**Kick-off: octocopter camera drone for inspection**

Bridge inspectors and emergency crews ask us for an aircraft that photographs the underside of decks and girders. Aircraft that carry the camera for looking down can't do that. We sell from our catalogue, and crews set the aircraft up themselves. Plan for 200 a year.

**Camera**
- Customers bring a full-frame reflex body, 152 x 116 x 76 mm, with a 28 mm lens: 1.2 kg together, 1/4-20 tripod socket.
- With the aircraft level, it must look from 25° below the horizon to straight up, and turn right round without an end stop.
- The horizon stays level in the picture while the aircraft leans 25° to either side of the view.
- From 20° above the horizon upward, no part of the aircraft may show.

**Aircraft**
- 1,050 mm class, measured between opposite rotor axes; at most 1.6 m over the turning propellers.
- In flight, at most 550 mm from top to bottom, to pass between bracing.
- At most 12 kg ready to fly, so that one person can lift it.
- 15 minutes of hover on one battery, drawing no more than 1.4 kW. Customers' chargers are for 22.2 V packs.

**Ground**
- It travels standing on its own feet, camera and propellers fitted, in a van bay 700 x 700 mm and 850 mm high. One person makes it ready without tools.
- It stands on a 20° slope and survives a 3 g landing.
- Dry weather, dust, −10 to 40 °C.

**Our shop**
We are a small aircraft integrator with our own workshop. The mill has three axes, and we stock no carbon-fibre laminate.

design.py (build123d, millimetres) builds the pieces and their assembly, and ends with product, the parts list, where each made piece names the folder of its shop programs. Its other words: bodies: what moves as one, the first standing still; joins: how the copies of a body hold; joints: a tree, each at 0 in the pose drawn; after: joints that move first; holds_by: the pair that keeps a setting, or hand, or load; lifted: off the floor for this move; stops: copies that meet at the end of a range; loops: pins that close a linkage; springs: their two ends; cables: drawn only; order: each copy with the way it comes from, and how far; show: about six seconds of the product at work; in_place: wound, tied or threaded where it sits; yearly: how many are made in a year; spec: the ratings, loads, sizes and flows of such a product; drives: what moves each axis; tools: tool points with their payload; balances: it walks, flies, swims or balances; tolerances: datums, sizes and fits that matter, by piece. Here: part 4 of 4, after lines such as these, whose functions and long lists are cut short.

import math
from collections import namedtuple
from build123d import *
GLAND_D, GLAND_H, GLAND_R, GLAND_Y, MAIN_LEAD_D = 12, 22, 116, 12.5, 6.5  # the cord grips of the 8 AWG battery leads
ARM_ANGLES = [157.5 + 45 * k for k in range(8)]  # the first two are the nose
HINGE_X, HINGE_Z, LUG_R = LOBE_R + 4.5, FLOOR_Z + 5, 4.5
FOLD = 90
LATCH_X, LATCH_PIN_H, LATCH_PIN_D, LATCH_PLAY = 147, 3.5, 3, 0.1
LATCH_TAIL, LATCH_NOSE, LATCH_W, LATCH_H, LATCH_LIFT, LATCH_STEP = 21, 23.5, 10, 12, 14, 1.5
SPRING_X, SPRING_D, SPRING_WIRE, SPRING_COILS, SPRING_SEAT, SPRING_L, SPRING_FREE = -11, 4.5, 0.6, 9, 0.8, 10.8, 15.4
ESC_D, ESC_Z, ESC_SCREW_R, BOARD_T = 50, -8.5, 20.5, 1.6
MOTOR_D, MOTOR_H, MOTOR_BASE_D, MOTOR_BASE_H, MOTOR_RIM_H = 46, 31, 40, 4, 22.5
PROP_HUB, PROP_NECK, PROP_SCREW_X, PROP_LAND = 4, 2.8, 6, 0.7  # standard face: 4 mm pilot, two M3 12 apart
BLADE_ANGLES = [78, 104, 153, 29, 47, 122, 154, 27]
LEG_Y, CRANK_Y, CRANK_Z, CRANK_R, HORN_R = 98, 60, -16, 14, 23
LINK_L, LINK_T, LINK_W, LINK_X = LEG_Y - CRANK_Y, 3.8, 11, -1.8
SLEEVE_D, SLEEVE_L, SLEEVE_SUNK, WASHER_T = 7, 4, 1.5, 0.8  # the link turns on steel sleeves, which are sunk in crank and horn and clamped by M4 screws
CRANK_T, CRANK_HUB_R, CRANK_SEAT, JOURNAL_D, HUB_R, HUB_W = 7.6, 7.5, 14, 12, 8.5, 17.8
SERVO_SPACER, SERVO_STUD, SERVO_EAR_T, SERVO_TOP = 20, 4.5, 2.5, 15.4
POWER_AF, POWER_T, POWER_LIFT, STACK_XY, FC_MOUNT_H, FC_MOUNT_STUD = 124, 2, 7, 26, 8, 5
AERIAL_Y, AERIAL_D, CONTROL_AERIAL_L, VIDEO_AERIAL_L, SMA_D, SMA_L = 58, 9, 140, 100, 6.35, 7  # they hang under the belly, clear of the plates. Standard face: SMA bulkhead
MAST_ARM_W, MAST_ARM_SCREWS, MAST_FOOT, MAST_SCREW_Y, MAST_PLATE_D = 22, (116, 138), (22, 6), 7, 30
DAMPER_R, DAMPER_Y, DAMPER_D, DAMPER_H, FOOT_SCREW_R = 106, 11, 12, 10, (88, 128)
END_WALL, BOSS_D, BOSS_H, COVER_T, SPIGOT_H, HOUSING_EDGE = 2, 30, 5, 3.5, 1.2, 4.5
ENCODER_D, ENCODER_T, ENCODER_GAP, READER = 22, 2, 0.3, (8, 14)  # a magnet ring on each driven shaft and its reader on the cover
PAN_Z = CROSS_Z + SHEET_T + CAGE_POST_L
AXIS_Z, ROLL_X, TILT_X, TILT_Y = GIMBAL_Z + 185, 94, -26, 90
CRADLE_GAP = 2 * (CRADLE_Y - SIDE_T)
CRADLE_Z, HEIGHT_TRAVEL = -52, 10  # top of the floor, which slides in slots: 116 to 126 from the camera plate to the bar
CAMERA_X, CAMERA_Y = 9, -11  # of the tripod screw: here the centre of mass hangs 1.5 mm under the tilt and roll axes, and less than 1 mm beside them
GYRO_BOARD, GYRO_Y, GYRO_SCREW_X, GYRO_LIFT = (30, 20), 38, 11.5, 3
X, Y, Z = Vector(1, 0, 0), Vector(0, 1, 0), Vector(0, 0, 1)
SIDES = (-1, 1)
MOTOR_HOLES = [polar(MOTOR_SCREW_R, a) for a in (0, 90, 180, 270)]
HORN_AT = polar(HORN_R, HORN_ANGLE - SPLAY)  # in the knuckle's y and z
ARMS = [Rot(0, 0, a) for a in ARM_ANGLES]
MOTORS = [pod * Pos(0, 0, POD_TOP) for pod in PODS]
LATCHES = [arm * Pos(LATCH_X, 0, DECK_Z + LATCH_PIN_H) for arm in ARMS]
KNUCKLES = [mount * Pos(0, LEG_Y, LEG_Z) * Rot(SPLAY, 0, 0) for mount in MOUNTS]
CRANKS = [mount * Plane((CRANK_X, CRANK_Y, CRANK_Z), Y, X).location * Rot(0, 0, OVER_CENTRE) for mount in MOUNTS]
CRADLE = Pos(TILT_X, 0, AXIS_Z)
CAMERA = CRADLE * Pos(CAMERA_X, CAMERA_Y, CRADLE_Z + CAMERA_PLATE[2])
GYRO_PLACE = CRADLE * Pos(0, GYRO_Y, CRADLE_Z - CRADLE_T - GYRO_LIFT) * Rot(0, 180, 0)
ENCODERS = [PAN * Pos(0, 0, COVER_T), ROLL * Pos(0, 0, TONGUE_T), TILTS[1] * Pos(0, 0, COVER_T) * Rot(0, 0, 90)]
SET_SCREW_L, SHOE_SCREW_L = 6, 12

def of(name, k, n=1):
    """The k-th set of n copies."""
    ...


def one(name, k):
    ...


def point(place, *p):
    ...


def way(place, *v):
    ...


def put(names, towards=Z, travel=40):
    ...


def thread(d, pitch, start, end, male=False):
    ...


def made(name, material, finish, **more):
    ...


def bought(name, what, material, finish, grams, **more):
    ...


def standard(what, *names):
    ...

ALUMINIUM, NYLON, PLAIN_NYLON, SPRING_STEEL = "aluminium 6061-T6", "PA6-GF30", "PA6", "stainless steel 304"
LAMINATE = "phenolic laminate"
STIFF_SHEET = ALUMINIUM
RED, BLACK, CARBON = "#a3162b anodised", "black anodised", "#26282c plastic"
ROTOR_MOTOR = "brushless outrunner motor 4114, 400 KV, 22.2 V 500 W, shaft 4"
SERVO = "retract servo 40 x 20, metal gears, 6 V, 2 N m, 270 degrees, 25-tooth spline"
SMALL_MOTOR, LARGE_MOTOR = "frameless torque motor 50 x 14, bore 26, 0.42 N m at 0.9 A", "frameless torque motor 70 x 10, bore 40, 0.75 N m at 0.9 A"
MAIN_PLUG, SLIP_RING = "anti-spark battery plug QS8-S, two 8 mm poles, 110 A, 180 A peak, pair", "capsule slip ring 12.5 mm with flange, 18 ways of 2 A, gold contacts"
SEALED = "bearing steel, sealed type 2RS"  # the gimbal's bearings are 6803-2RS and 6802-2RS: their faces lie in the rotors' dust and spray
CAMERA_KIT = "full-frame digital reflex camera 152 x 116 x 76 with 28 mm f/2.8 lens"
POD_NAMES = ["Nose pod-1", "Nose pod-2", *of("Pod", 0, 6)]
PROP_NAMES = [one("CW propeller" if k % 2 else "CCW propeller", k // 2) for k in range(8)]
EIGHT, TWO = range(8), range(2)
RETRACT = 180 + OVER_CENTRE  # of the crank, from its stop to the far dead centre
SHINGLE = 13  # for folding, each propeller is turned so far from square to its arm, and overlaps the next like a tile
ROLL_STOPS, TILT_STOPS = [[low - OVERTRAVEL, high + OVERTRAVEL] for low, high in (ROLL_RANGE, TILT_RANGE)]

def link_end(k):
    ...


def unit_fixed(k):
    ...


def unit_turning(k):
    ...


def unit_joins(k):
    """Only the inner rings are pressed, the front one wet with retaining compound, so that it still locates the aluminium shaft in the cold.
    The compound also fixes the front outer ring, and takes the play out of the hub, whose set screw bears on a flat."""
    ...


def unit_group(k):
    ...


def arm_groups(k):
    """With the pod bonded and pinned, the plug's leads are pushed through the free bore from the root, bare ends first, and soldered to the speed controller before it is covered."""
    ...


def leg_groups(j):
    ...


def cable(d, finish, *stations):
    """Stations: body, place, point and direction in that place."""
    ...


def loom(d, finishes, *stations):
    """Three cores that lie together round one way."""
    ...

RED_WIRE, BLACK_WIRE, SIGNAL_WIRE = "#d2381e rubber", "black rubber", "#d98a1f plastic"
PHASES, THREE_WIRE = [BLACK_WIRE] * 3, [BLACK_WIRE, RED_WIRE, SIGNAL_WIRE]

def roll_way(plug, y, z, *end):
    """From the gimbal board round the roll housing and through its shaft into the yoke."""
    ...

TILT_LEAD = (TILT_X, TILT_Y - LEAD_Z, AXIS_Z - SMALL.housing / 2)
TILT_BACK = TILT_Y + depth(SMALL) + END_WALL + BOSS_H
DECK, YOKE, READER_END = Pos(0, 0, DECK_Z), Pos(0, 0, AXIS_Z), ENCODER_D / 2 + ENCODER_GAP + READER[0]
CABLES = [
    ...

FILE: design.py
    # The tilt motor's phases and its encoder
    *loom(1.2, PHASES, *roll_way("tilt", -1.7, -0.5, ("yoke", YOKE, (62, 10, -5), Y), ("yoke", YOKE, (62, 54, -9), (-0.4, 1, -0.3)), ("yoke", YOKE, (44, 77, -19), (-1, 1, -0.8)),
                                 ("yoke", YOKE, (26, 91, -31), (-1, 0.3, -0.4)), ("yoke", Pos(*TILT_LEAD), (11, 0, -10), -X), ("yoke", Pos(*TILT_LEAD), (0, 0, 0), Z), ("yoke", Pos(*TILT_LEAD), (0, 0, 7.5), Z))),
    cable(1.5, BLACK_WIRE, *roll_way("tilt encoder", 0, 2.2, ("yoke", YOKE, (63, 10, 6), Y), ("yoke", YOKE, (63, 56, 8), (-0.3, 1, 0)), ("yoke", YOKE, (36, TILT_Y - COVER_T - 1, 10), -X),
                                     ("yoke", ENCODERS[2], (READER_END - 5, -READER[1] / 2, 1), Y))),
    # The gyro's lead, four screened cores and a coaxial one for the video, through the tilt motor's shaft
    cable(2.2, BLACK_WIRE, *roll_way("gyro", 1.6, -0.7, ("yoke", YOKE, (62, 11, 0), Y), ("yoke", YOKE, (64, 56, 0), (-0.2, 1, 0)), ("yoke", YOKE, (46, 92, 0), (-0.5, 1, 0)),
                                     ("yoke", YOKE, (TILT_X + 10, TILT_BACK + 7, 0), -X), ("yoke", YOKE, (TILT_X, TILT_BACK - 3, 0), -Y), ("cradle", CRADLE, (0, CRADLE_GAP / 2 + 5.7, 2), -Y),
                                     ("cradle", CRADLE, (0, CRADLE_GAP / 2 - 1.3, -5), -Z), ("cradle", CRADLE, (0, CRADLE_GAP / 2 - 1.3, CRADLE_Z + 9.7), -Z), ("cradle", CRADLE, (0, CRADLE_GAP / 2 - 9, CRADLE_Z + 2), -Y),
                                     ("cradle", CRADLE, (0, CRADLE_GAP / 2 - 16, CRADLE_Z - 5), -Z), ("cradle", GYRO_PLACE, (0, GYRO_BOARD[1] / 2 + 1, BOARD_T + 3), -Y))),
    # Video, from the camera to the gyro board
    cable(2, BLACK_WIRE, ("cradle", CAMERA, (31, -50, 16), X), ("cradle", CAMERA, (41, -50, 4), -Z), ("cradle", CAMERA, (26, -40, -16), (-1, 0.5, -0.2)),
          ("cradle", CAMERA, (10, 10, -18), Y), ("cradle", GYRO_PLACE, (0, -GYRO_BOARD[1] / 2 - 1, BOARD_T + 3), Y)),
]

product = {
    "name": "Folding octocopter camera drone with a top gimbal",
    "yearly": 200,
    "balances": True,
    "pieces": {
        **made("Bottom plate", LAMINATE, CARBON), **made("Top plate", LAMINATE, CARBON), **made("Standoff", ALUMINIUM, BLACK),
        **made("Hinge bracket", ALUMINIUM, RED), **made("Arm socket", ALUMINIUM, RED), **made("Latch", NYLON, "black plastic"),
        **made("Latch spring", SPRING_STEEL, "stainless steel"), **made("Arm tube", LAMINATE, CARBON),
        **made("Pod", NYLON, "black plastic"), **made("Nose pod", NYLON, "#a3162b plastic", folder="pod"), **made("Pod cover", NYLON, "black plastic"),
        **made("Speed controller", "FR4", "green"), **made("Propeller cap", ALUMINIUM, "aluminium"),
        **made("Leg mount", ALUMINIUM, BLACK), **made("Leg pillar", ALUMINIUM, BLACK), **made("Leg knuckle", ALUMINIUM, BLACK), **made("Leg crank", "brass C360", "brass"), **made("Leg link", "aluminium 7075-T6", BLACK),
        **made("Leg tube", LAMINATE, CARBON), **made("Skid tee", ALUMINIUM, BLACK), **made("Skid", LAMINATE, CARBON), **made("Skid foot", "rubber EPDM", "black rubber"),
        **made("Rail", LAMINATE, CARBON), **made("Rail clamp", ALUMINIUM, BLACK), **made("Battery tray", LAMINATE, CARBON), **made("Power board", "FR4", "green"),
        **made("Battery stop", PLAIN_NYLON, "black plastic"), **made("Mast arm", LAMINATE, CARBON),
        **made("Gimbal riser", ALUMINIUM, BLACK), **made("Gimbal foot", LAMINATE, CARBON), **made("Cross plate", STIFF_SHEET, BLACK), **made("Cage post", ALUMINIUM, BLACK), **made("Pan cover", ALUMINIUM, BLACK),
        **made("Motor housing", ALUMINIUM, BLACK), **made("Roll housing", ALUMINIUM, BLACK),
        **made("Pan shaft", "aluminium 7075-T6", "aluminium"), **made("Roll shaft", "aluminium 7075-T6", "aluminium"), **made("Tilt shaft", "aluminium 7075-T6", "aluminium"),
        **made("Balance ring", "brass C360", "brass"), **made("Pan block", ALUMINIUM, BLACK), **made("Upright plate", STIFF_SHEET, BLACK), **made("Upright spacer", ALUMINIUM, RED), **made("Roll mount", ALUMINIUM, BLACK),
        **made("Gimbal board", "FR4", "black"), **made("Yoke hub", ALUMINIUM, BLACK), **made("Yoke plate", STIFF_SHEET, BLACK), **made("Yoke post", ALUMINIUM, RED),
        **made("Tilt mount", ALUMINIUM, BLACK), **made("Cradle side", ALUMINIUM, BLACK), **made("Cradle floor", ALUMINIUM, BLACK), **made("Camera plate", ALUMINIUM, BLACK),
        **made("Top bar", "aluminium 7075-T6", RED), **made("Gyro board", "FR4", "green"),
        **standard("ISO7380 M3x5", "Post screw", "Controller screw", "Socket screw", "Slip ring screw"), **standard("ISO7380 M3x6", "Cross screw"),
        **standard("ISO7380 M3x8", "Belly screw", "Deck screw", "Pillar screw", "Leg screw", "Cage screw", "Upright screw", "Yoke screw", "Motor screw", "Servo screw", "Stop screw", "Mast screw", "Riser screw", "Foot screw"),
        **standard("ISO7380 M3x10", "Propeller screw", "Mount screw", "Crank screw", "Housing screw", "Board screw", "Bar screw", "Outrigger screw"), **standard("ISO7380 M3x12", "Floor screw"),
        **standard("ISO7380 M3x16", "Clamp screw"), **standard("ISO7380 M3x25", "Skid screw"), **standard("ISO7380 M4x10", "Hub screw", "Balance screw"), **standard("ISO7380 M4x12", "Link screw"),
        **standard("ISO7089 M4", "Link washer"), **standard("ISO10642 M3x6", "Damper screw"), **standard("ISO4762 M2x10", "Gyro screw"), **standard("DIN6799 2.3", "Latch clip"),
        **standard("ISO4026 M3x6", "Set screw"), **standard("ISO4026 M4x8", "Crank stop"), **standard("TAPPING 2.2x9.5", "Cover screw"),
        **standard("ISO10511 M3", "Hinge nut", "Outrigger nut"), **standard("ISO7040 M5", "Leg nut"),
        **standard("ISO2338 2x6", "Yoke dowel"), **standard("ISO2338 3x12", "Roll stop pin"), **standard("ISO2338 3x10", "Tilt stop pin"),
        **bought("CCW propeller", "carbon-fibre propeller 15 x 5.5, anticlockwise, balanced", "carbon-fibre composite", "#5d636c plastic", 26),
        **bought("CW propeller", "carbon-fibre propeller 15 x 5.5, clockwise, balanced", "carbon-fibre composite", "#5d636c plastic", 26),
        **bought("Latch pin", "headed hinge pin 3 x 12 with a groove for a 2.3 clip", "stainless steel", "stainless steel", 0.8),
        **bought("Pod pin", "slotted spring pin ISO 8752 3 x 4, heavy duty", "spring steel", "blackened steel", 0.14),
        **bought("Motor sleeve", "flanged compression limiter M3, 3.2 x 4.8 x 3, aluminium", "aluminium", "aluminium", 0.16),
        **bought("Heat sink", "finned heat sink 20 x 20 x 14, 5 K/W in the propeller's wash", "aluminium", "black anodised", 6),
        **bought("Thermal pad", "thermal gap pad 20 x 20 x 2, insulating, adhesive on both sides", "silicone rubber", "grey rubber", 1.6),
        **bought("Light pipe", "light pipe 4 x 11 with domed head", "pc", "clear", 0.2),
        **bought("Leg sleeve", "foam rubber tube 19.6 x 23 x 130", "rubber foam", "black rubber", 2.5),
        **bought("Arm grommet", "rubber cable grommet with one collar, for a 15 mm hole, bore 13", "rubber EPDM", "black rubber", 0.7),
        **bought("Lead grommet", "rubber cable grommet with one collar, for a 4.5 mm hole, bore 3.2", "rubber EPDM", "black rubber", 0.1),
        **bought("Shaft grommet", "rubber cable grommet with one collar, for a 7.5 mm hole, bore 6.5", "rubber EPDM", "black rubber", 0.15),
        **bought("Shaft bush", "rubber cable bush without a collar, for a 7.5 mm hole, bore 6.5", "rubber EPDM", "black rubber", 0.1),
        **bought("Plate grommet", "rubber cable grommet with one collar, for an 8 mm hole, bore 5", "rubber EPDM", "black rubber", 0.2),
        "Cable gland": {"bought": "GLAND M12", "finish": "black plastic"},
        **bought("Gland nut", "lock nut M12 x 1.5, nylon, 18 across flats", "pa6", "black plastic", 1, threads=[thread(GLAND_D, 1.5, (0, 0, 0), (0, 0, 5))]),
        **bought("Wave washer", "wave spring washer for a 26 mm bearing, 25.6 x 21.4 x 0.3, 40 N", "spring steel", "blackened steel", 0.4),
        **bought("Encoder ring", "absolute encoder magnet ring 15 x 22 x 2", "ferrite on steel", "dark grey plastic", 2.4),
        **bought("Encoder reader", "absolute magnetic encoder reader 14 x 8 x 2, 14 bit, PWM output, 3.3 V", "epoxy", "black plastic", 0.6),
        **bought("Slip ring case", SLIP_RING, "abs", "black plastic", 8), **bought("Slip ring rotor", SLIP_RING, "abs and brass", "black plastic", 3),
        **{name: {"bought": "BEARING 6803", "material": SEALED, "finish": "steel"} for name in ("Rear inner ring", "Rear outer ring")},
        **{name: {"bought": "BEARING 6802", "material": SEALED, "finish": "steel"} for name in ("Front inner ring", "Front outer ring")},
        **bought("Hinge screw", "shoulder screw 4 x 40, M3, 12.9", "alloy steel 12.9", "blackened steel", 5, threads=[thread(3, 0.5, (0, 0, 0), (0, 0, -7), True)]),
        **bought("Leg pivot", "shoulder screw 6 x 30, M5, ISO 7379, 12.9", "alloy steel 12.9", "blackened steel", 10.4, threads=[thread(5, 0.8, (0, 0, 0), (0, 0, -9.5), True)]),
        **bought("Link sleeve", "hardened and ground steel bush 4.1 x 7 x 5.5", "bearing steel", "steel", 1.1),
        **bought("Hinge bush", "flanged plain bush 4 x 5.5 x 6, flange 9.5, plastic", "filled pa6 with solid lubricant", "dark grey plastic", 0.15),
        **bought("Leg bush", "flanged plain bush 6 x 8 x 6, flange 12, plastic", "filled pa6 with solid lubricant", "dark grey plastic", 0.28),
        **bought("Motor base", ROTOR_MOTOR, "aluminium 7075", "black anodised", 18, threads=[thread(3, 0.5, (*p, 0), (*p, MOTOR_BASE_H)) for p in MOTOR_HOLES]),
        **bought("Motor windings", ROTOR_MOTOR, "copper on silicon steel", "copper", 78), **bought("Motor bearing", ROTOR_MOTOR, "bearing steel", "steel", 1),
        **bought("Motor bell", ROTOR_MOTOR, "aluminium and steel", "black anodised", 60, threads=[thread(3, 0.5, (s * PROP_SCREW_X, 0, MOTOR_H), (s * PROP_SCREW_X, 0, MOTOR_H - 5)) for s in SIDES]),
        **bought("Servo case", SERVO, "pa6, glass-filled", "black plastic", 58.8),
        **bought("Servo output", SERVO, "steel", "steel", 1.2, threads=[thread(3, 0.5, (0, 0, SERVO_TOP), (0, 0, SERVO_TOP - 6))]),
        **bought("Servo spacer", "male-female hexagon standoff M3 x 20 + 4.5, 5.5 across flats, aluminium", "aluminium", "aluminium", 1.3,
                 threads=[thread(3, 0.5, (0, 0, SERVO_SPACER), (0, 0, SERVO_SPACER - 7)), thread(3, 0.5, (0, 0, 0), (0, 0, -SERVO_STUD), True)]),
        **bought("Battery", "lithium polymer flight pack 6S 22.2 V 20 Ah 15C, with a protection board that balances the cells, reads their thermistor and warns, and a slow 200 A main fuse, breaking capacity 5 kA, in its positive lead", "lithium polymer", "#1d3f9a plastic", 2500),
        **bought("Strap", "hook-and-loop battery strap 20 x 400", "nylon webbing", "black fabric", 9, flexible=True),
        **bought("Battery plug", MAIN_PLUG, "pa6 and brass", "#e0b520 plastic", 14), **bought("Battery socket", MAIN_PLUG, "pa6 and brass", "#e0b520 plastic", 14),
        **bought("Arm lead plug", "keyed plug XT60-M, two poles, 30 A, 60 A peak", "pa6 and brass", "#e0b520 plastic", 3.2),
        **bought("Arm lead socket", "keyed board socket XT60PW-F, two poles, 30 A, 60 A peak", "pa6 and brass", "#e0b520 plastic", 3.5),
        **bought("Board post", "aluminium round spacer M3 x 7, tapped through, outside 6", "aluminium", "aluminium", 0.4, threads=[thread(3, 0.5, (0, 0, 0), (0, 0, POWER_LIFT))]),
        **bought("Controller mount", "rubber buffer mount 8 x 8 M3, stud and tapped hole", "natural rubber on steel", "black rubber", 1.5,
                 threads=[thread(3, 0.5, (0, 0, FC_MOUNT_H), (0, 0, FC_MOUNT_H - 4.2)), thread(3, 0.5, (0, 0, 0), (0, 0, -FC_MOUNT_STUD), True)]),
        **bought("Flight controller", "flight controller 5 V 3 W with gyros, accelerometers, barometer and buzzer, 14 outputs", "abs", "dark grey plastic", 60),
        **bought("Receiver", "radio receiver 2.4 GHz with telemetry, 14 channels, 5 V", "abs", "black plastic", 18), **bought("Video transmitter", "video transmitter 5.8 GHz, 7 to 26 V 3 W", "aluminium", "black anodised", 25),
        **bought("Control aerial", "sleeve dipole aerial 2.4 GHz, 140 long, SMA bulkhead with lead", "tpe and brass", "black plastic", 11, threads=[thread(SMA_D, 0.7, (0, 0, 0), (0, 0, SMA_L), True)]),
        **bought("Video aerial", "sleeve dipole aerial 5.8 GHz, 100 long, SMA bulkhead with lead", "tpe and brass", "black plastic", 9, threads=[thread(SMA_D, 0.7, (0, 0, 0), (0, 0, SMA_L), True)]),
        **bought("Aerial nut", "SMA bulkhead nut 1/4-36, 8 across flats", "brass", "brass", 0.4, threads=[thread(SMA_D, 0.7, (0, 0, 0), (0, 0, 2))]),
        **bought("Status lamp", "flight status lamp, three-colour LED, 5 V 1 W", "pc", "white plastic", 7),
        **bought("Satellite receiver", "satellite receiver with compass, 5 V", "abs", "black plastic", 32),
        **bought("Mast", "mast for a satellite receiver, 75 high, with foot and plate", "aluminium and carbon fibre", "black anodised", 12,
                 threads=[thread(3, 0.5, (0, s * MAST_SCREW_Y, 0), (0, s * MAST_SCREW_Y, MAST_FOOT[1])) for s in SIDES]),
        **bought("Damper", "rubber buffer mount 12 x 10 M3, two tapped holes", "silicone rubber on steel", "black rubber", 3,
                 threads=[thread(3, 0.5, (0, 0, 0), (0, 0, 4.2)), thread(3, 0.5, (0, 0, DAMPER_H), (0, 0, DAMPER_H - 4.2))]),
        **bought("Gimbal stator", SMALL_MOTOR, "laminated silicon steel", "steel", 69), **bought("Gimbal windings", SMALL_MOTOR, "copper, potted", "copper", 43),
        **bought("Gimbal rotor", SMALL_MOTOR, "steel ring with neodymium magnets", "nickel", 49),
        **bought("Roll stator", LARGE_MOTOR, "laminated silicon steel", "steel", 89), **bought("Roll windings", LARGE_MOTOR, "copper, potted", "copper", 103),
        **bought("Roll rotor", LARGE_MOTOR, "steel ring with neodymium magnets", "nickel", 72),
        **bought("Board spacer", "round spacer M3 x 3, bore 3.2, outside 6, nylon", "pa6", "black plastic", 0.1),
        **bought("Gyro spacer", "round spacer M2 x 3, bore 2.2, outside 4, nylon", "pa6", "black plastic", 0.05),
        **bought("Tripod screw", "button head screw 1/4-20 UNC x 3/8", "stainless steel", "stainless steel", 4, threads=[thread(6.35, 1.27, (0, 0, 0), (0, 0, -9.5), True)]),
        **bought("Shoe screw", "knurled thumb screw M3 x 12, flat head 12", "stainless steel", "stainless steel", 2.7, threads=[thread(3, 0.5, (0, 0, 0), (0, 0, -SHOE_SCREW_L), True)]),
        **bought("Camera", CAMERA_KIT, "magnesium alloy and pc", "black plastic", 950, threads=[thread(6.35, 1.27, (0, 0, 0), (0, 0, 6))]),
        **bought("Lens", CAMERA_KIT, "pc", "black plastic", 242), **bought("Lens glass", CAMERA_KIT, "glass", "dark blue glass", 8),
    },
    "bodies": {
        "frame": ["Bottom plate-1"],
        **{f"arm {k + 1}": [POD_NAMES[k], *[one(n, k) for n in ("Arm socket", "Arm grommet", "Socket screw", "Arm tube", "Pod pin", "Speed controller", "Pod cover", "Motor base", "Motor windings")],
                            *[one(n, k) for n in ("Thermal pad", "Heat sink", "Light pipe")], *of("Motor sleeve", k, 4), *of("Hinge bush", k, 2), *of("Cover screw", k, 3), *of("Motor bearing", k, 2), *of("Motor screw", k, 4)] for k in EIGHT},
        **{f"rotor {k + 1}": [one("Motor bell", k), PROP_NAMES[k], one("Propeller cap", k), *of("Propeller screw", k, 2)] for k in EIGHT},
        **{f"latch {k + 1}": [one("Latch", k)] for k in EIGHT},
        **{f"crank {j + 1}": [*[one(n, j) for n in ("Leg crank", "Servo output", "Crank screw")], *link_end(2 * j)] for j in TWO},
        **{f"link {j + 1}": [one("Leg link", j)] for j in TWO},
        **{f"leg {j + 1}": [*[one(n, j) for n in ("Leg knuckle", "Leg tube", "Leg sleeve", "Skid tee", "Skid", "Skid screw")], *link_end(2 * j + 1), *of("Leg bush", j, 2), *of("Leg screw", j, 4), *of("Skid foot", j, 2)] for j in TWO},
        "upright": [*unit_turning(0), "Slip ring rotor-1", *unit_fixed(1), *of("Upright plate", 0, 2), *of("Upright spacer", 0, 3), *of("Upright screw", 0, 14), "Gimbal board-1", *of("Board spacer", 0, 4), *of("Board screw", 0, 4)],
        "yoke": [*unit_turning(1), *unit_fixed(2), *unit_fixed(3), *of("Yoke plate", 0, 2), *of("Yoke post", 0, 6), *of("Yoke screw", 0, 20), *of("Yoke dowel", 0, 8), *of("Hub screw", 0, 4)],
        "cradle": [*unit_turning(2), *unit_turning(3), "Cradle floor-1", *of("Floor screw", 0, 4), "Camera plate-1", *of("Balance screw", 0, 2), "Tripod screw-1", "Top bar-1", *of("Bar screw", 0, 2),
                   "Shoe screw-1", "Gyro board-1", *of("Gyro spacer", 0, 2), *of("Gyro screw", 0, 2), "Camera-1", "Lens-1", "Lens glass-1"],
    },
    "joins": [
        *[join for k in EIGHT for join in ([one("Arm tube", k), one("Arm socket", k), "glue"], [one("Arm tube", k), POD_NAMES[k], "glue"], [one("Pod pin", k), POD_NAMES[k], "press"],
                                           [one("Latch clip", k), one("Latch pin", k), "clamp"], *[[bush, one("Arm socket", k), "press"] for bush in (*of("Hinge bush", k, 2), one("Arm grommet", k))],
                                           *[[sleeve, POD_NAMES[k], "press"] for sleeve in of("Motor sleeve", k, 4)], [one("Light pipe", k), one("Pod cover", k), "glue"],
                                           [one("Thermal pad", k), one("Speed controller", k), "glue"], [one("Heat sink", k), one("Thermal pad", k), "glue"],
                                           [one("Arm lead socket", k), "Power board-1", "solder"], [one("Arm lead plug", k), one("Arm lead socket", k), "press"])],
        *[join for j in TWO for join in (*[[bush, one("Leg knuckle", j), "press"] for bush in of("Leg bush", j, 2)], *[[foot, one("Skid", j), "press"] for foot in of("Skid foot", j, 2)],
                                         [one("Skid", j), one("Skid tee", j), "glue"], [one("Leg sleeve", j), one("Leg tube", j), "press"])],
        *[[rail, clamp, "clamp"] for rail in of("Rail", 0, 2) for clamp in of("Rail clamp", 0, 4)],
        *[[strap, held, "tie"] for strap in of("Strap", 0, 2) for held in ("Battery-1", "Battery tray-1")],  # hook-and-loop straps, drawn tight through a buckle
        ["Plate grommet-1", "Cross plate-1", "press"], ["Slip ring rotor-1", "Shaft grommet-1", "press"], *[[dowel, one("Tilt mount", j), "press"] for j in TWO for dowel in of("Yoke dowel", j, 4)],
        *[[unit, "Bottom plate-1", "glue"] for unit in ("Receiver-1", "Video transmitter-1", "Status lamp-1")], ["Satellite receiver-1", "Mast-1", "glue"],  # double-sided foam tape
        *[join for k in range(4) for join in unit_joins(k)],
    ],
    "joints": [
        *[{"name": f"latch {k + 1}", "type": "hinge", "on": "frame", "moves": f"latch {k + 1}", "at": point(LATCHES[k], 0, 0, 0), "axis": way(ARMS[k], 0, -1, 0), "range": [0, LATCH_LIFT]} for k in EIGHT],
        # An arm folds while the aircraft stands on its skids, with its latch open and its propeller turned across it; its weight keeps it on the stop
        *[{"name": f"fold {k + 1}", "type": "hinge", "on": "frame", "moves": f"arm {k + 1}", "at": point(ARMS[k], HINGE_X, 0, HINGE_Z), "axis": way(ARMS[k], 0, 1, 0), "range": [0, FOLD],
           "after": {f"latch {k + 1}": LATCH_LIFT, f"rotor {k + 1}": (ARM_ANGLES[k] + 90 + SHINGLE - BLADE_ANGLES[k]) % 180}, "holds_by": [one("Latch", k), one("Arm socket", k)]} for k in EIGHT],
        *[{"name": f"rotor {k + 1}", "type": "hinge", "on": f"arm {k + 1}", "moves": f"rotor {k + 1}", "at": point(MOTORS[k], 0, 0, MOTOR_H / 2), "axis": way(MOTORS[k], 0, 0, 1)} for k in EIGHT],
        *[joint for j in TWO for joint in (
            {"name": f"retract {j + 1}", "type": "hinge", "on": "frame", "moves": f"crank {j + 1}", "at": point(CRANKS[j], 0, 0, CRANK_T + 4), "axis": way(CRANKS[j], 0, 0, -1), "range": [0, RETRACT], "lifted": True},
            {"name": f"link {j + 1}", "type": "hinge", "on": f"crank {j + 1}", "moves": f"link {j + 1}", "at": point(CRANKS[j], CRANK_R, 0, -SLEEVE_L / 2), "axis": way(CRANKS[j], 0, 0, 1)},
            {"name": f"leg {j + 1}", "type": "hinge", "on": "frame", "moves": f"leg {j + 1}", "at": point(KNUCKLES[j], 0, 0, 0), "axis": way(KNUCKLES[j], 1, 0, 0)})],
        {"name": "pan", "type": "hinge", "on": "frame", "moves": "upright", "at": [0, 0, PAN_Z], "axis": [0, 0, 1]},
        {"name": "roll axis", "type": "hinge", "on": "upright", "moves": "yoke", "at": [ROLL_X, 0, AXIS_Z], "axis": [1, 0, 0], "range": ROLL_STOPS},
        {"name": "tilt", "type": "hinge", "on": "yoke", "moves": "cradle", "at": [TILT_X, TILT_Y, AXIS_Z], "axis": [0, 1, 0], "range": TILT_STOPS},
    ],
    "loops": [{"between": [f"link {j + 1}", f"leg {j + 1}"], "at": point(KNUCKLES[j], LINK_X + SLEEVE_L / 2, *HORN_AT), "axis": way(KNUCKLES[j], 1, 0, 0)} for j in TWO],
    "stops": [
        *[stop for k in EIGHT for stop in (
            *[{"joint": f"fold {k + 1}", "at": at, "between": [one("Arm socket", k), one("Hinge bracket", k)]} for at in (0, FOLD)],
            *[{"joint": f"latch {k + 1}", "at": at, "between": [one("Latch", k), "Top plate-1"]} for at in (0, LATCH_LIFT)])],
        *[{"joint": f"retract {j + 1}", "at": 0, "between": [one("Leg crank", j), one("Crank stop", j)]} for j in TWO],
        *[{"joint": "roll axis", "at": at, "between": [pin, "Roll mount-1"]} for at, pin in zip(ROLL_STOPS, of("Roll stop pin", 0, 2))],
        *[{"joint": "tilt", "at": at, "between": ["Tilt stop pin-1", "Tilt mount-1"]} for at in TILT_STOPS],
    ],
    "springs": [{"copy": one("Latch spring", k), "from": ["frame", point(LATCHES[k], SPRING_X, 0, -LATCH_PIN_H - SPRING_SEAT)],
                 "to": [f"latch {k + 1}", point(LATCHES[k], SPRING_X, 0, SPRING_L - LATCH_PIN_H - SPRING_SEAT)]} for k in EIGHT],
    "drives": [
        *[{"joint": f"rotor {k + 1}", "by": [one("Motor windings", k), one("Motor bell", k)], "rated": 0.35, "peak": 0.6, "speed": 42000} for k in EIGHT],
        *[{"joint": f"retract {j + 1}", "by": [one("Servo case", j), one("Servo output", j)], "rated": 0.65, "peak": 2, "speed": 36} for j in TWO],
        {"joint": "pan", "by": ["Gimbal stator-1", "Gimbal rotor-1"], "rated": 0.42, "peak": 0.7, "speed": 145},
        {"joint": "roll axis", "by": ["Roll stator-1", "Roll rotor-1"], "rated": 0.75, "peak": 1.25, "speed": 60},
        {"joint": "tilt", "by": ["Gimbal stator-2", "Gimbal rotor-2"], "rated": 0.42, "peak": 0.7, "speed": 145},
    ],
    # The rated load is a reflex camera with its lens
    "tools": [{"on": "Camera plate-1", "at": [TILT_X, CAMERA_Y, AXIS_Z], "payload_kg": 1.2}],
    # Supply. Battery 22.2 V, 20 Ah, 300 A, with a slow 200 A main fuse in its positive lead -> battery plug, the only isolator (an aircraft has no stop button: disarming stops the motors, and on a lost link it flies home) -> 8 AWG leads -> power board.
    #   The flight controller reads volts and the sum of eight shunts, warns by telemetry and by the status lamp, and lands; only a short, which opens the main fuse, cuts the pack off in the air, and every branch has its own fuse.
    #   22.2 V, 50 to 83 A in hover, held by the flight controller to 170 A for 5 s and to 100 A after that: eight 30 A fuses, XT60 plugs and 16 AWG pairs to the speed controllers (22.5 A at full power), each with three phases to its motor,
    #   a thermistor, a red and a green lamp, and a signal pair from the flight controller.
    #   22.2 V, 3.8 A peak, fuse 5 A: gimbal board, by three 2 A cores and rings for each pole; from it, 0.15 A, fuse 1 A: video transmitter.   22.2 V, fuse 3 A: the two regulators.
    #   5 V, 3 A: flight controller, and from it receiver, satellite receiver and status lamp.   6 V, 3 A: the two leg servos, whose pulses come from the flight controller.
    #   Slip ring, 16 of 18 ways: gimbal supply 6, commands 2, video 2, pan phases 3, pan encoder 3.
    #   Gimbal board: three 2.5 A bridges, one lead of three phases to each of the pan, roll and tilt motors; 3.3 V and a pulse input for each of their encoders;
    #   3.3 V and data to the gyro board, whose lead also carries the camera's video. The controller keeps to ROLL_RANGE and TILT_RANGE; pan is endless.
    "cables": CABLES,
    # Every screw in a metal thread is set with medium-strength threadlocker; the cranks' journals and the link sleeves are greased.
    # The gimbal's leads are drawn through shafts and grommets with their crimped contacts only, and these then click into their keyed housings.
    # The cradle's floor is tightened before the idler's hub is fixed, so that the two tilt shafts find their own distance. The gimbal is plugged in before it is set on its dampers.
    "order": [
        *[group for k in EIGHT for group in arm_groups(k)], *[group for j in TWO for group in leg_groups(j)], *[group for k in range(4) for group in unit_group(k)],
        {"group": "rails", "steps": [{"put": ["Battery tray-1"]}, put(of("Battery stop", 0, 2), -Z), put(of("Stop screw", 0, 4)), put(of("Rail clamp", 1, 2)), put(of("Rail", 0, 2), X, 260), put("Rail clamp-1", -X), put("Rail clamp-2", X), put(of("Clamp screw", 1, 4), -Z)]},
        *[{"group": f"foot {k + 1}", "steps": [{"put": [one("Gimbal foot", k)]}, put(of("Damper", k, 2)), put(of("Damper screw", k, 2), -Z)]} for k in range(4)],
        {"group": "mast", "steps": [{"put": ["Mast arm-1"]}, put("Mast-1"), put(of("Mast screw", 0, 2), -Z), put("Satellite receiver-1")]},
        {"group": "deck", "steps": [{"put": ["Top plate-1"]}, *[step for k in range(4) for step in (put(of("Gimbal riser", k, 2)), put(of("Riser screw", k, 2), -Z), put(f"@foot {k + 1}"), put(of("Foot screw", k, 2)))],
                                    put("@mast"), put(of("Outrigger screw", 0, 2)), put(of("Outrigger nut", 0, 2), -Z)]},
        {"group": "power", "steps": [{"put": ["Power board-1"]}, put(of("Arm lead socket", 0, 8))]},
        {"group": "floor", "steps": [{"put": ["Cradle floor-1"]}, put(of("Gyro spacer", 0, 2), -Z), put("Gyro board-1", -Z), put(of("Gyro screw", 0, 2), -Z)]},
        {"group": "yoke", "steps": [
            {"put": ["Yoke plate-1"]}, *[step for k in range(6) for step in (put(one("Yoke post", k)), put(one("Yoke screw", k), -Z))],
            *[step for j in TWO for step in (put(f"@motor {j + 3}"), put(of("Yoke dowel", j, 4)[::2], -Z), put(of("Yoke screw", j + 3, 2), -Z))],
            put("Yoke plate-2"), put(of("Yoke dowel", 0, 8)[1::2]), put(of("Yoke screw", 1, 10)), put("@floor", -Z), put(of("Floor screw", 0, 2), -Y, 20), put(of("Floor screw", 1, 2), Y, 20)]},
        {"group": "gimbal", "steps": [
            {"put": ["Cross plate-1"]}, put("Plate grommet-1"), *[step for k in range(4) for step in (put(one("Cage post", k)), put(one("Cage screw", k), -Z))], put("@motor 1"), put(of("Cage screw", 1, 4)),
            put(["Slip ring case-1", "Slip ring rotor-1"], -Z), put(of("Slip ring screw", 0, 2), -Z), put("Upright plate-1", -Y), put(of("Upright screw", 0, 2), -Y),
            *[step for k in range(3) for step in (put(one("Upright spacer", k), Y), put(one("Upright screw", k + 2), -Y))],
            put("@motor 2", X), put(of("Upright screw", 0, 7)[5:], -Y), put("Upright plate-2", Y), put(of("Upright screw", 1, 7), Y),
            put(of("Board spacer", 0, 4), X), put("Gimbal board-1", X), put(of("Board screw", 0, 4), X), put("@yoke", -X, 220), put(of("Hub screw", 0, 2), -Z, 20), put(of("Hub screw", 1, 2))]},
        {"group": "camera", "steps": [{"put": ["Camera-1", "Lens-1", "Lens glass-1"]}, put("Camera plate-1", -Z), put("Tripod screw-1", -Z)]},
        {"put": ["Bottom plate-1"]},
        *[step for k in EIGHT for step in (put(one("Hinge bracket", k)), put(of("Belly screw", k, 2), -Z), put(one("Standoff", k)), put(one("Belly screw", 16 + k), -Z))],
        *[step for k in range(4) for step in (put(one("Board post", k)), put(one("Post screw", k), -Z))],
        *[step for j in TWO for step in (put(f"@retract {j + 1}", -Z), put(one("Leg pillar", j)), put(of("Mount screw", j, 4)))],
        put(of("Cable gland", 0, 2), -Z), put(of("Gland nut", 0, 2)), put("@rails", -Z, 60), put(of("Clamp screw", 0, 4)),
        put("@power"), put(of("Controller mount", 0, 4)), put("Flight controller-1"), put(of("Controller screw", 0, 4)), put(["Receiver-1", "Video transmitter-1"]),
        put(["Control aerial-1", "Video aerial-1", "Status lamp-1"], -Z), put(of("Aerial nut", 0, 2)),
        *[step for k in EIGHT for step in (put(f"@arm {k + 1}", way(ARMS[k], 1, 0, 0)), put(one("Hinge screw", k), way(ARMS[k], 0, 1, 0), 50), put(one("Hinge nut", k), way(ARMS[k], 0, -1, 0), 15),
                                           {"put": [one("Arm lead plug", k)], "path": [list(Vector(way(ARMS[k], 1, 0, 0)) * 9), [0, 0, 40]]})],
        put("@deck"), put([*of("Deck screw", 2, 8), *of("Pillar screw", 0, 4)]),
        *[step for k in EIGHT for step in (put(one("Latch spring", k)), put(one("Latch", k)), put(one("Latch pin", k), way(ARMS[k], 0, 1, 0), 15), put(one("Latch clip", k), Z, 10), put(of("Deck screw", k, 2)))],
        put("@gimbal"), put(of("Cross screw", 0, 8), Z, 15),
        put("@camera", Z, 120), put(of("Balance screw", 0, 2), -Z, 15), put("Top bar-1"), put([*of("Bar screw", 0, 2), "Shoe screw-1"]),
        *[step for k in EIGHT for step in (put(name, way(MOTORS[k], 0, 0, 1)) for name in (PROP_NAMES[k], one("Propeller cap", k), of("Propeller screw", k, 2)))],
        put("Battery-1", -Z, 80), {"put": of("Strap", 0, 2), "in_place": "wound"}, put(["Battery socket-1", "Battery plug-1"], -Z),
    ],
    "show": [
        {"move": {f"rotor {k + 1}": (-1) ** k * turns * 360 for k in EIGHT} | pose, "seconds": seconds, "steady": True}
        for turns, seconds, pose in (
            (1, 1, {}),
            (4, 1.5, {"retract 1": RETRACT, "retract 2": RETRACT, "tilt": 80}),
            (7, 1.5, {"pan": 120, "tilt": 30, "roll axis": 25}),
            (10, 1.5, {"pan": -70, "tilt": -25, "roll axis": -25}),
            (13, 1.5, {"pan": 0, "tilt": 0, "roll axis": 0, "retract 1": 0, "retract 2": 0}))
    ],
    # The dowel holes are drilled and reamed through yoke plates and tilt mounts, screwed together with a mandrel in the two bearing seats; the plates' holes are then eased, and the four stay a set.
    "tolerances": {"together": [["Yoke plate", "Tilt mount"]]},
    "spec": {"grams": 10700, "volts": 22.2, "watts": 1400, "run_hours": 0.25},
}
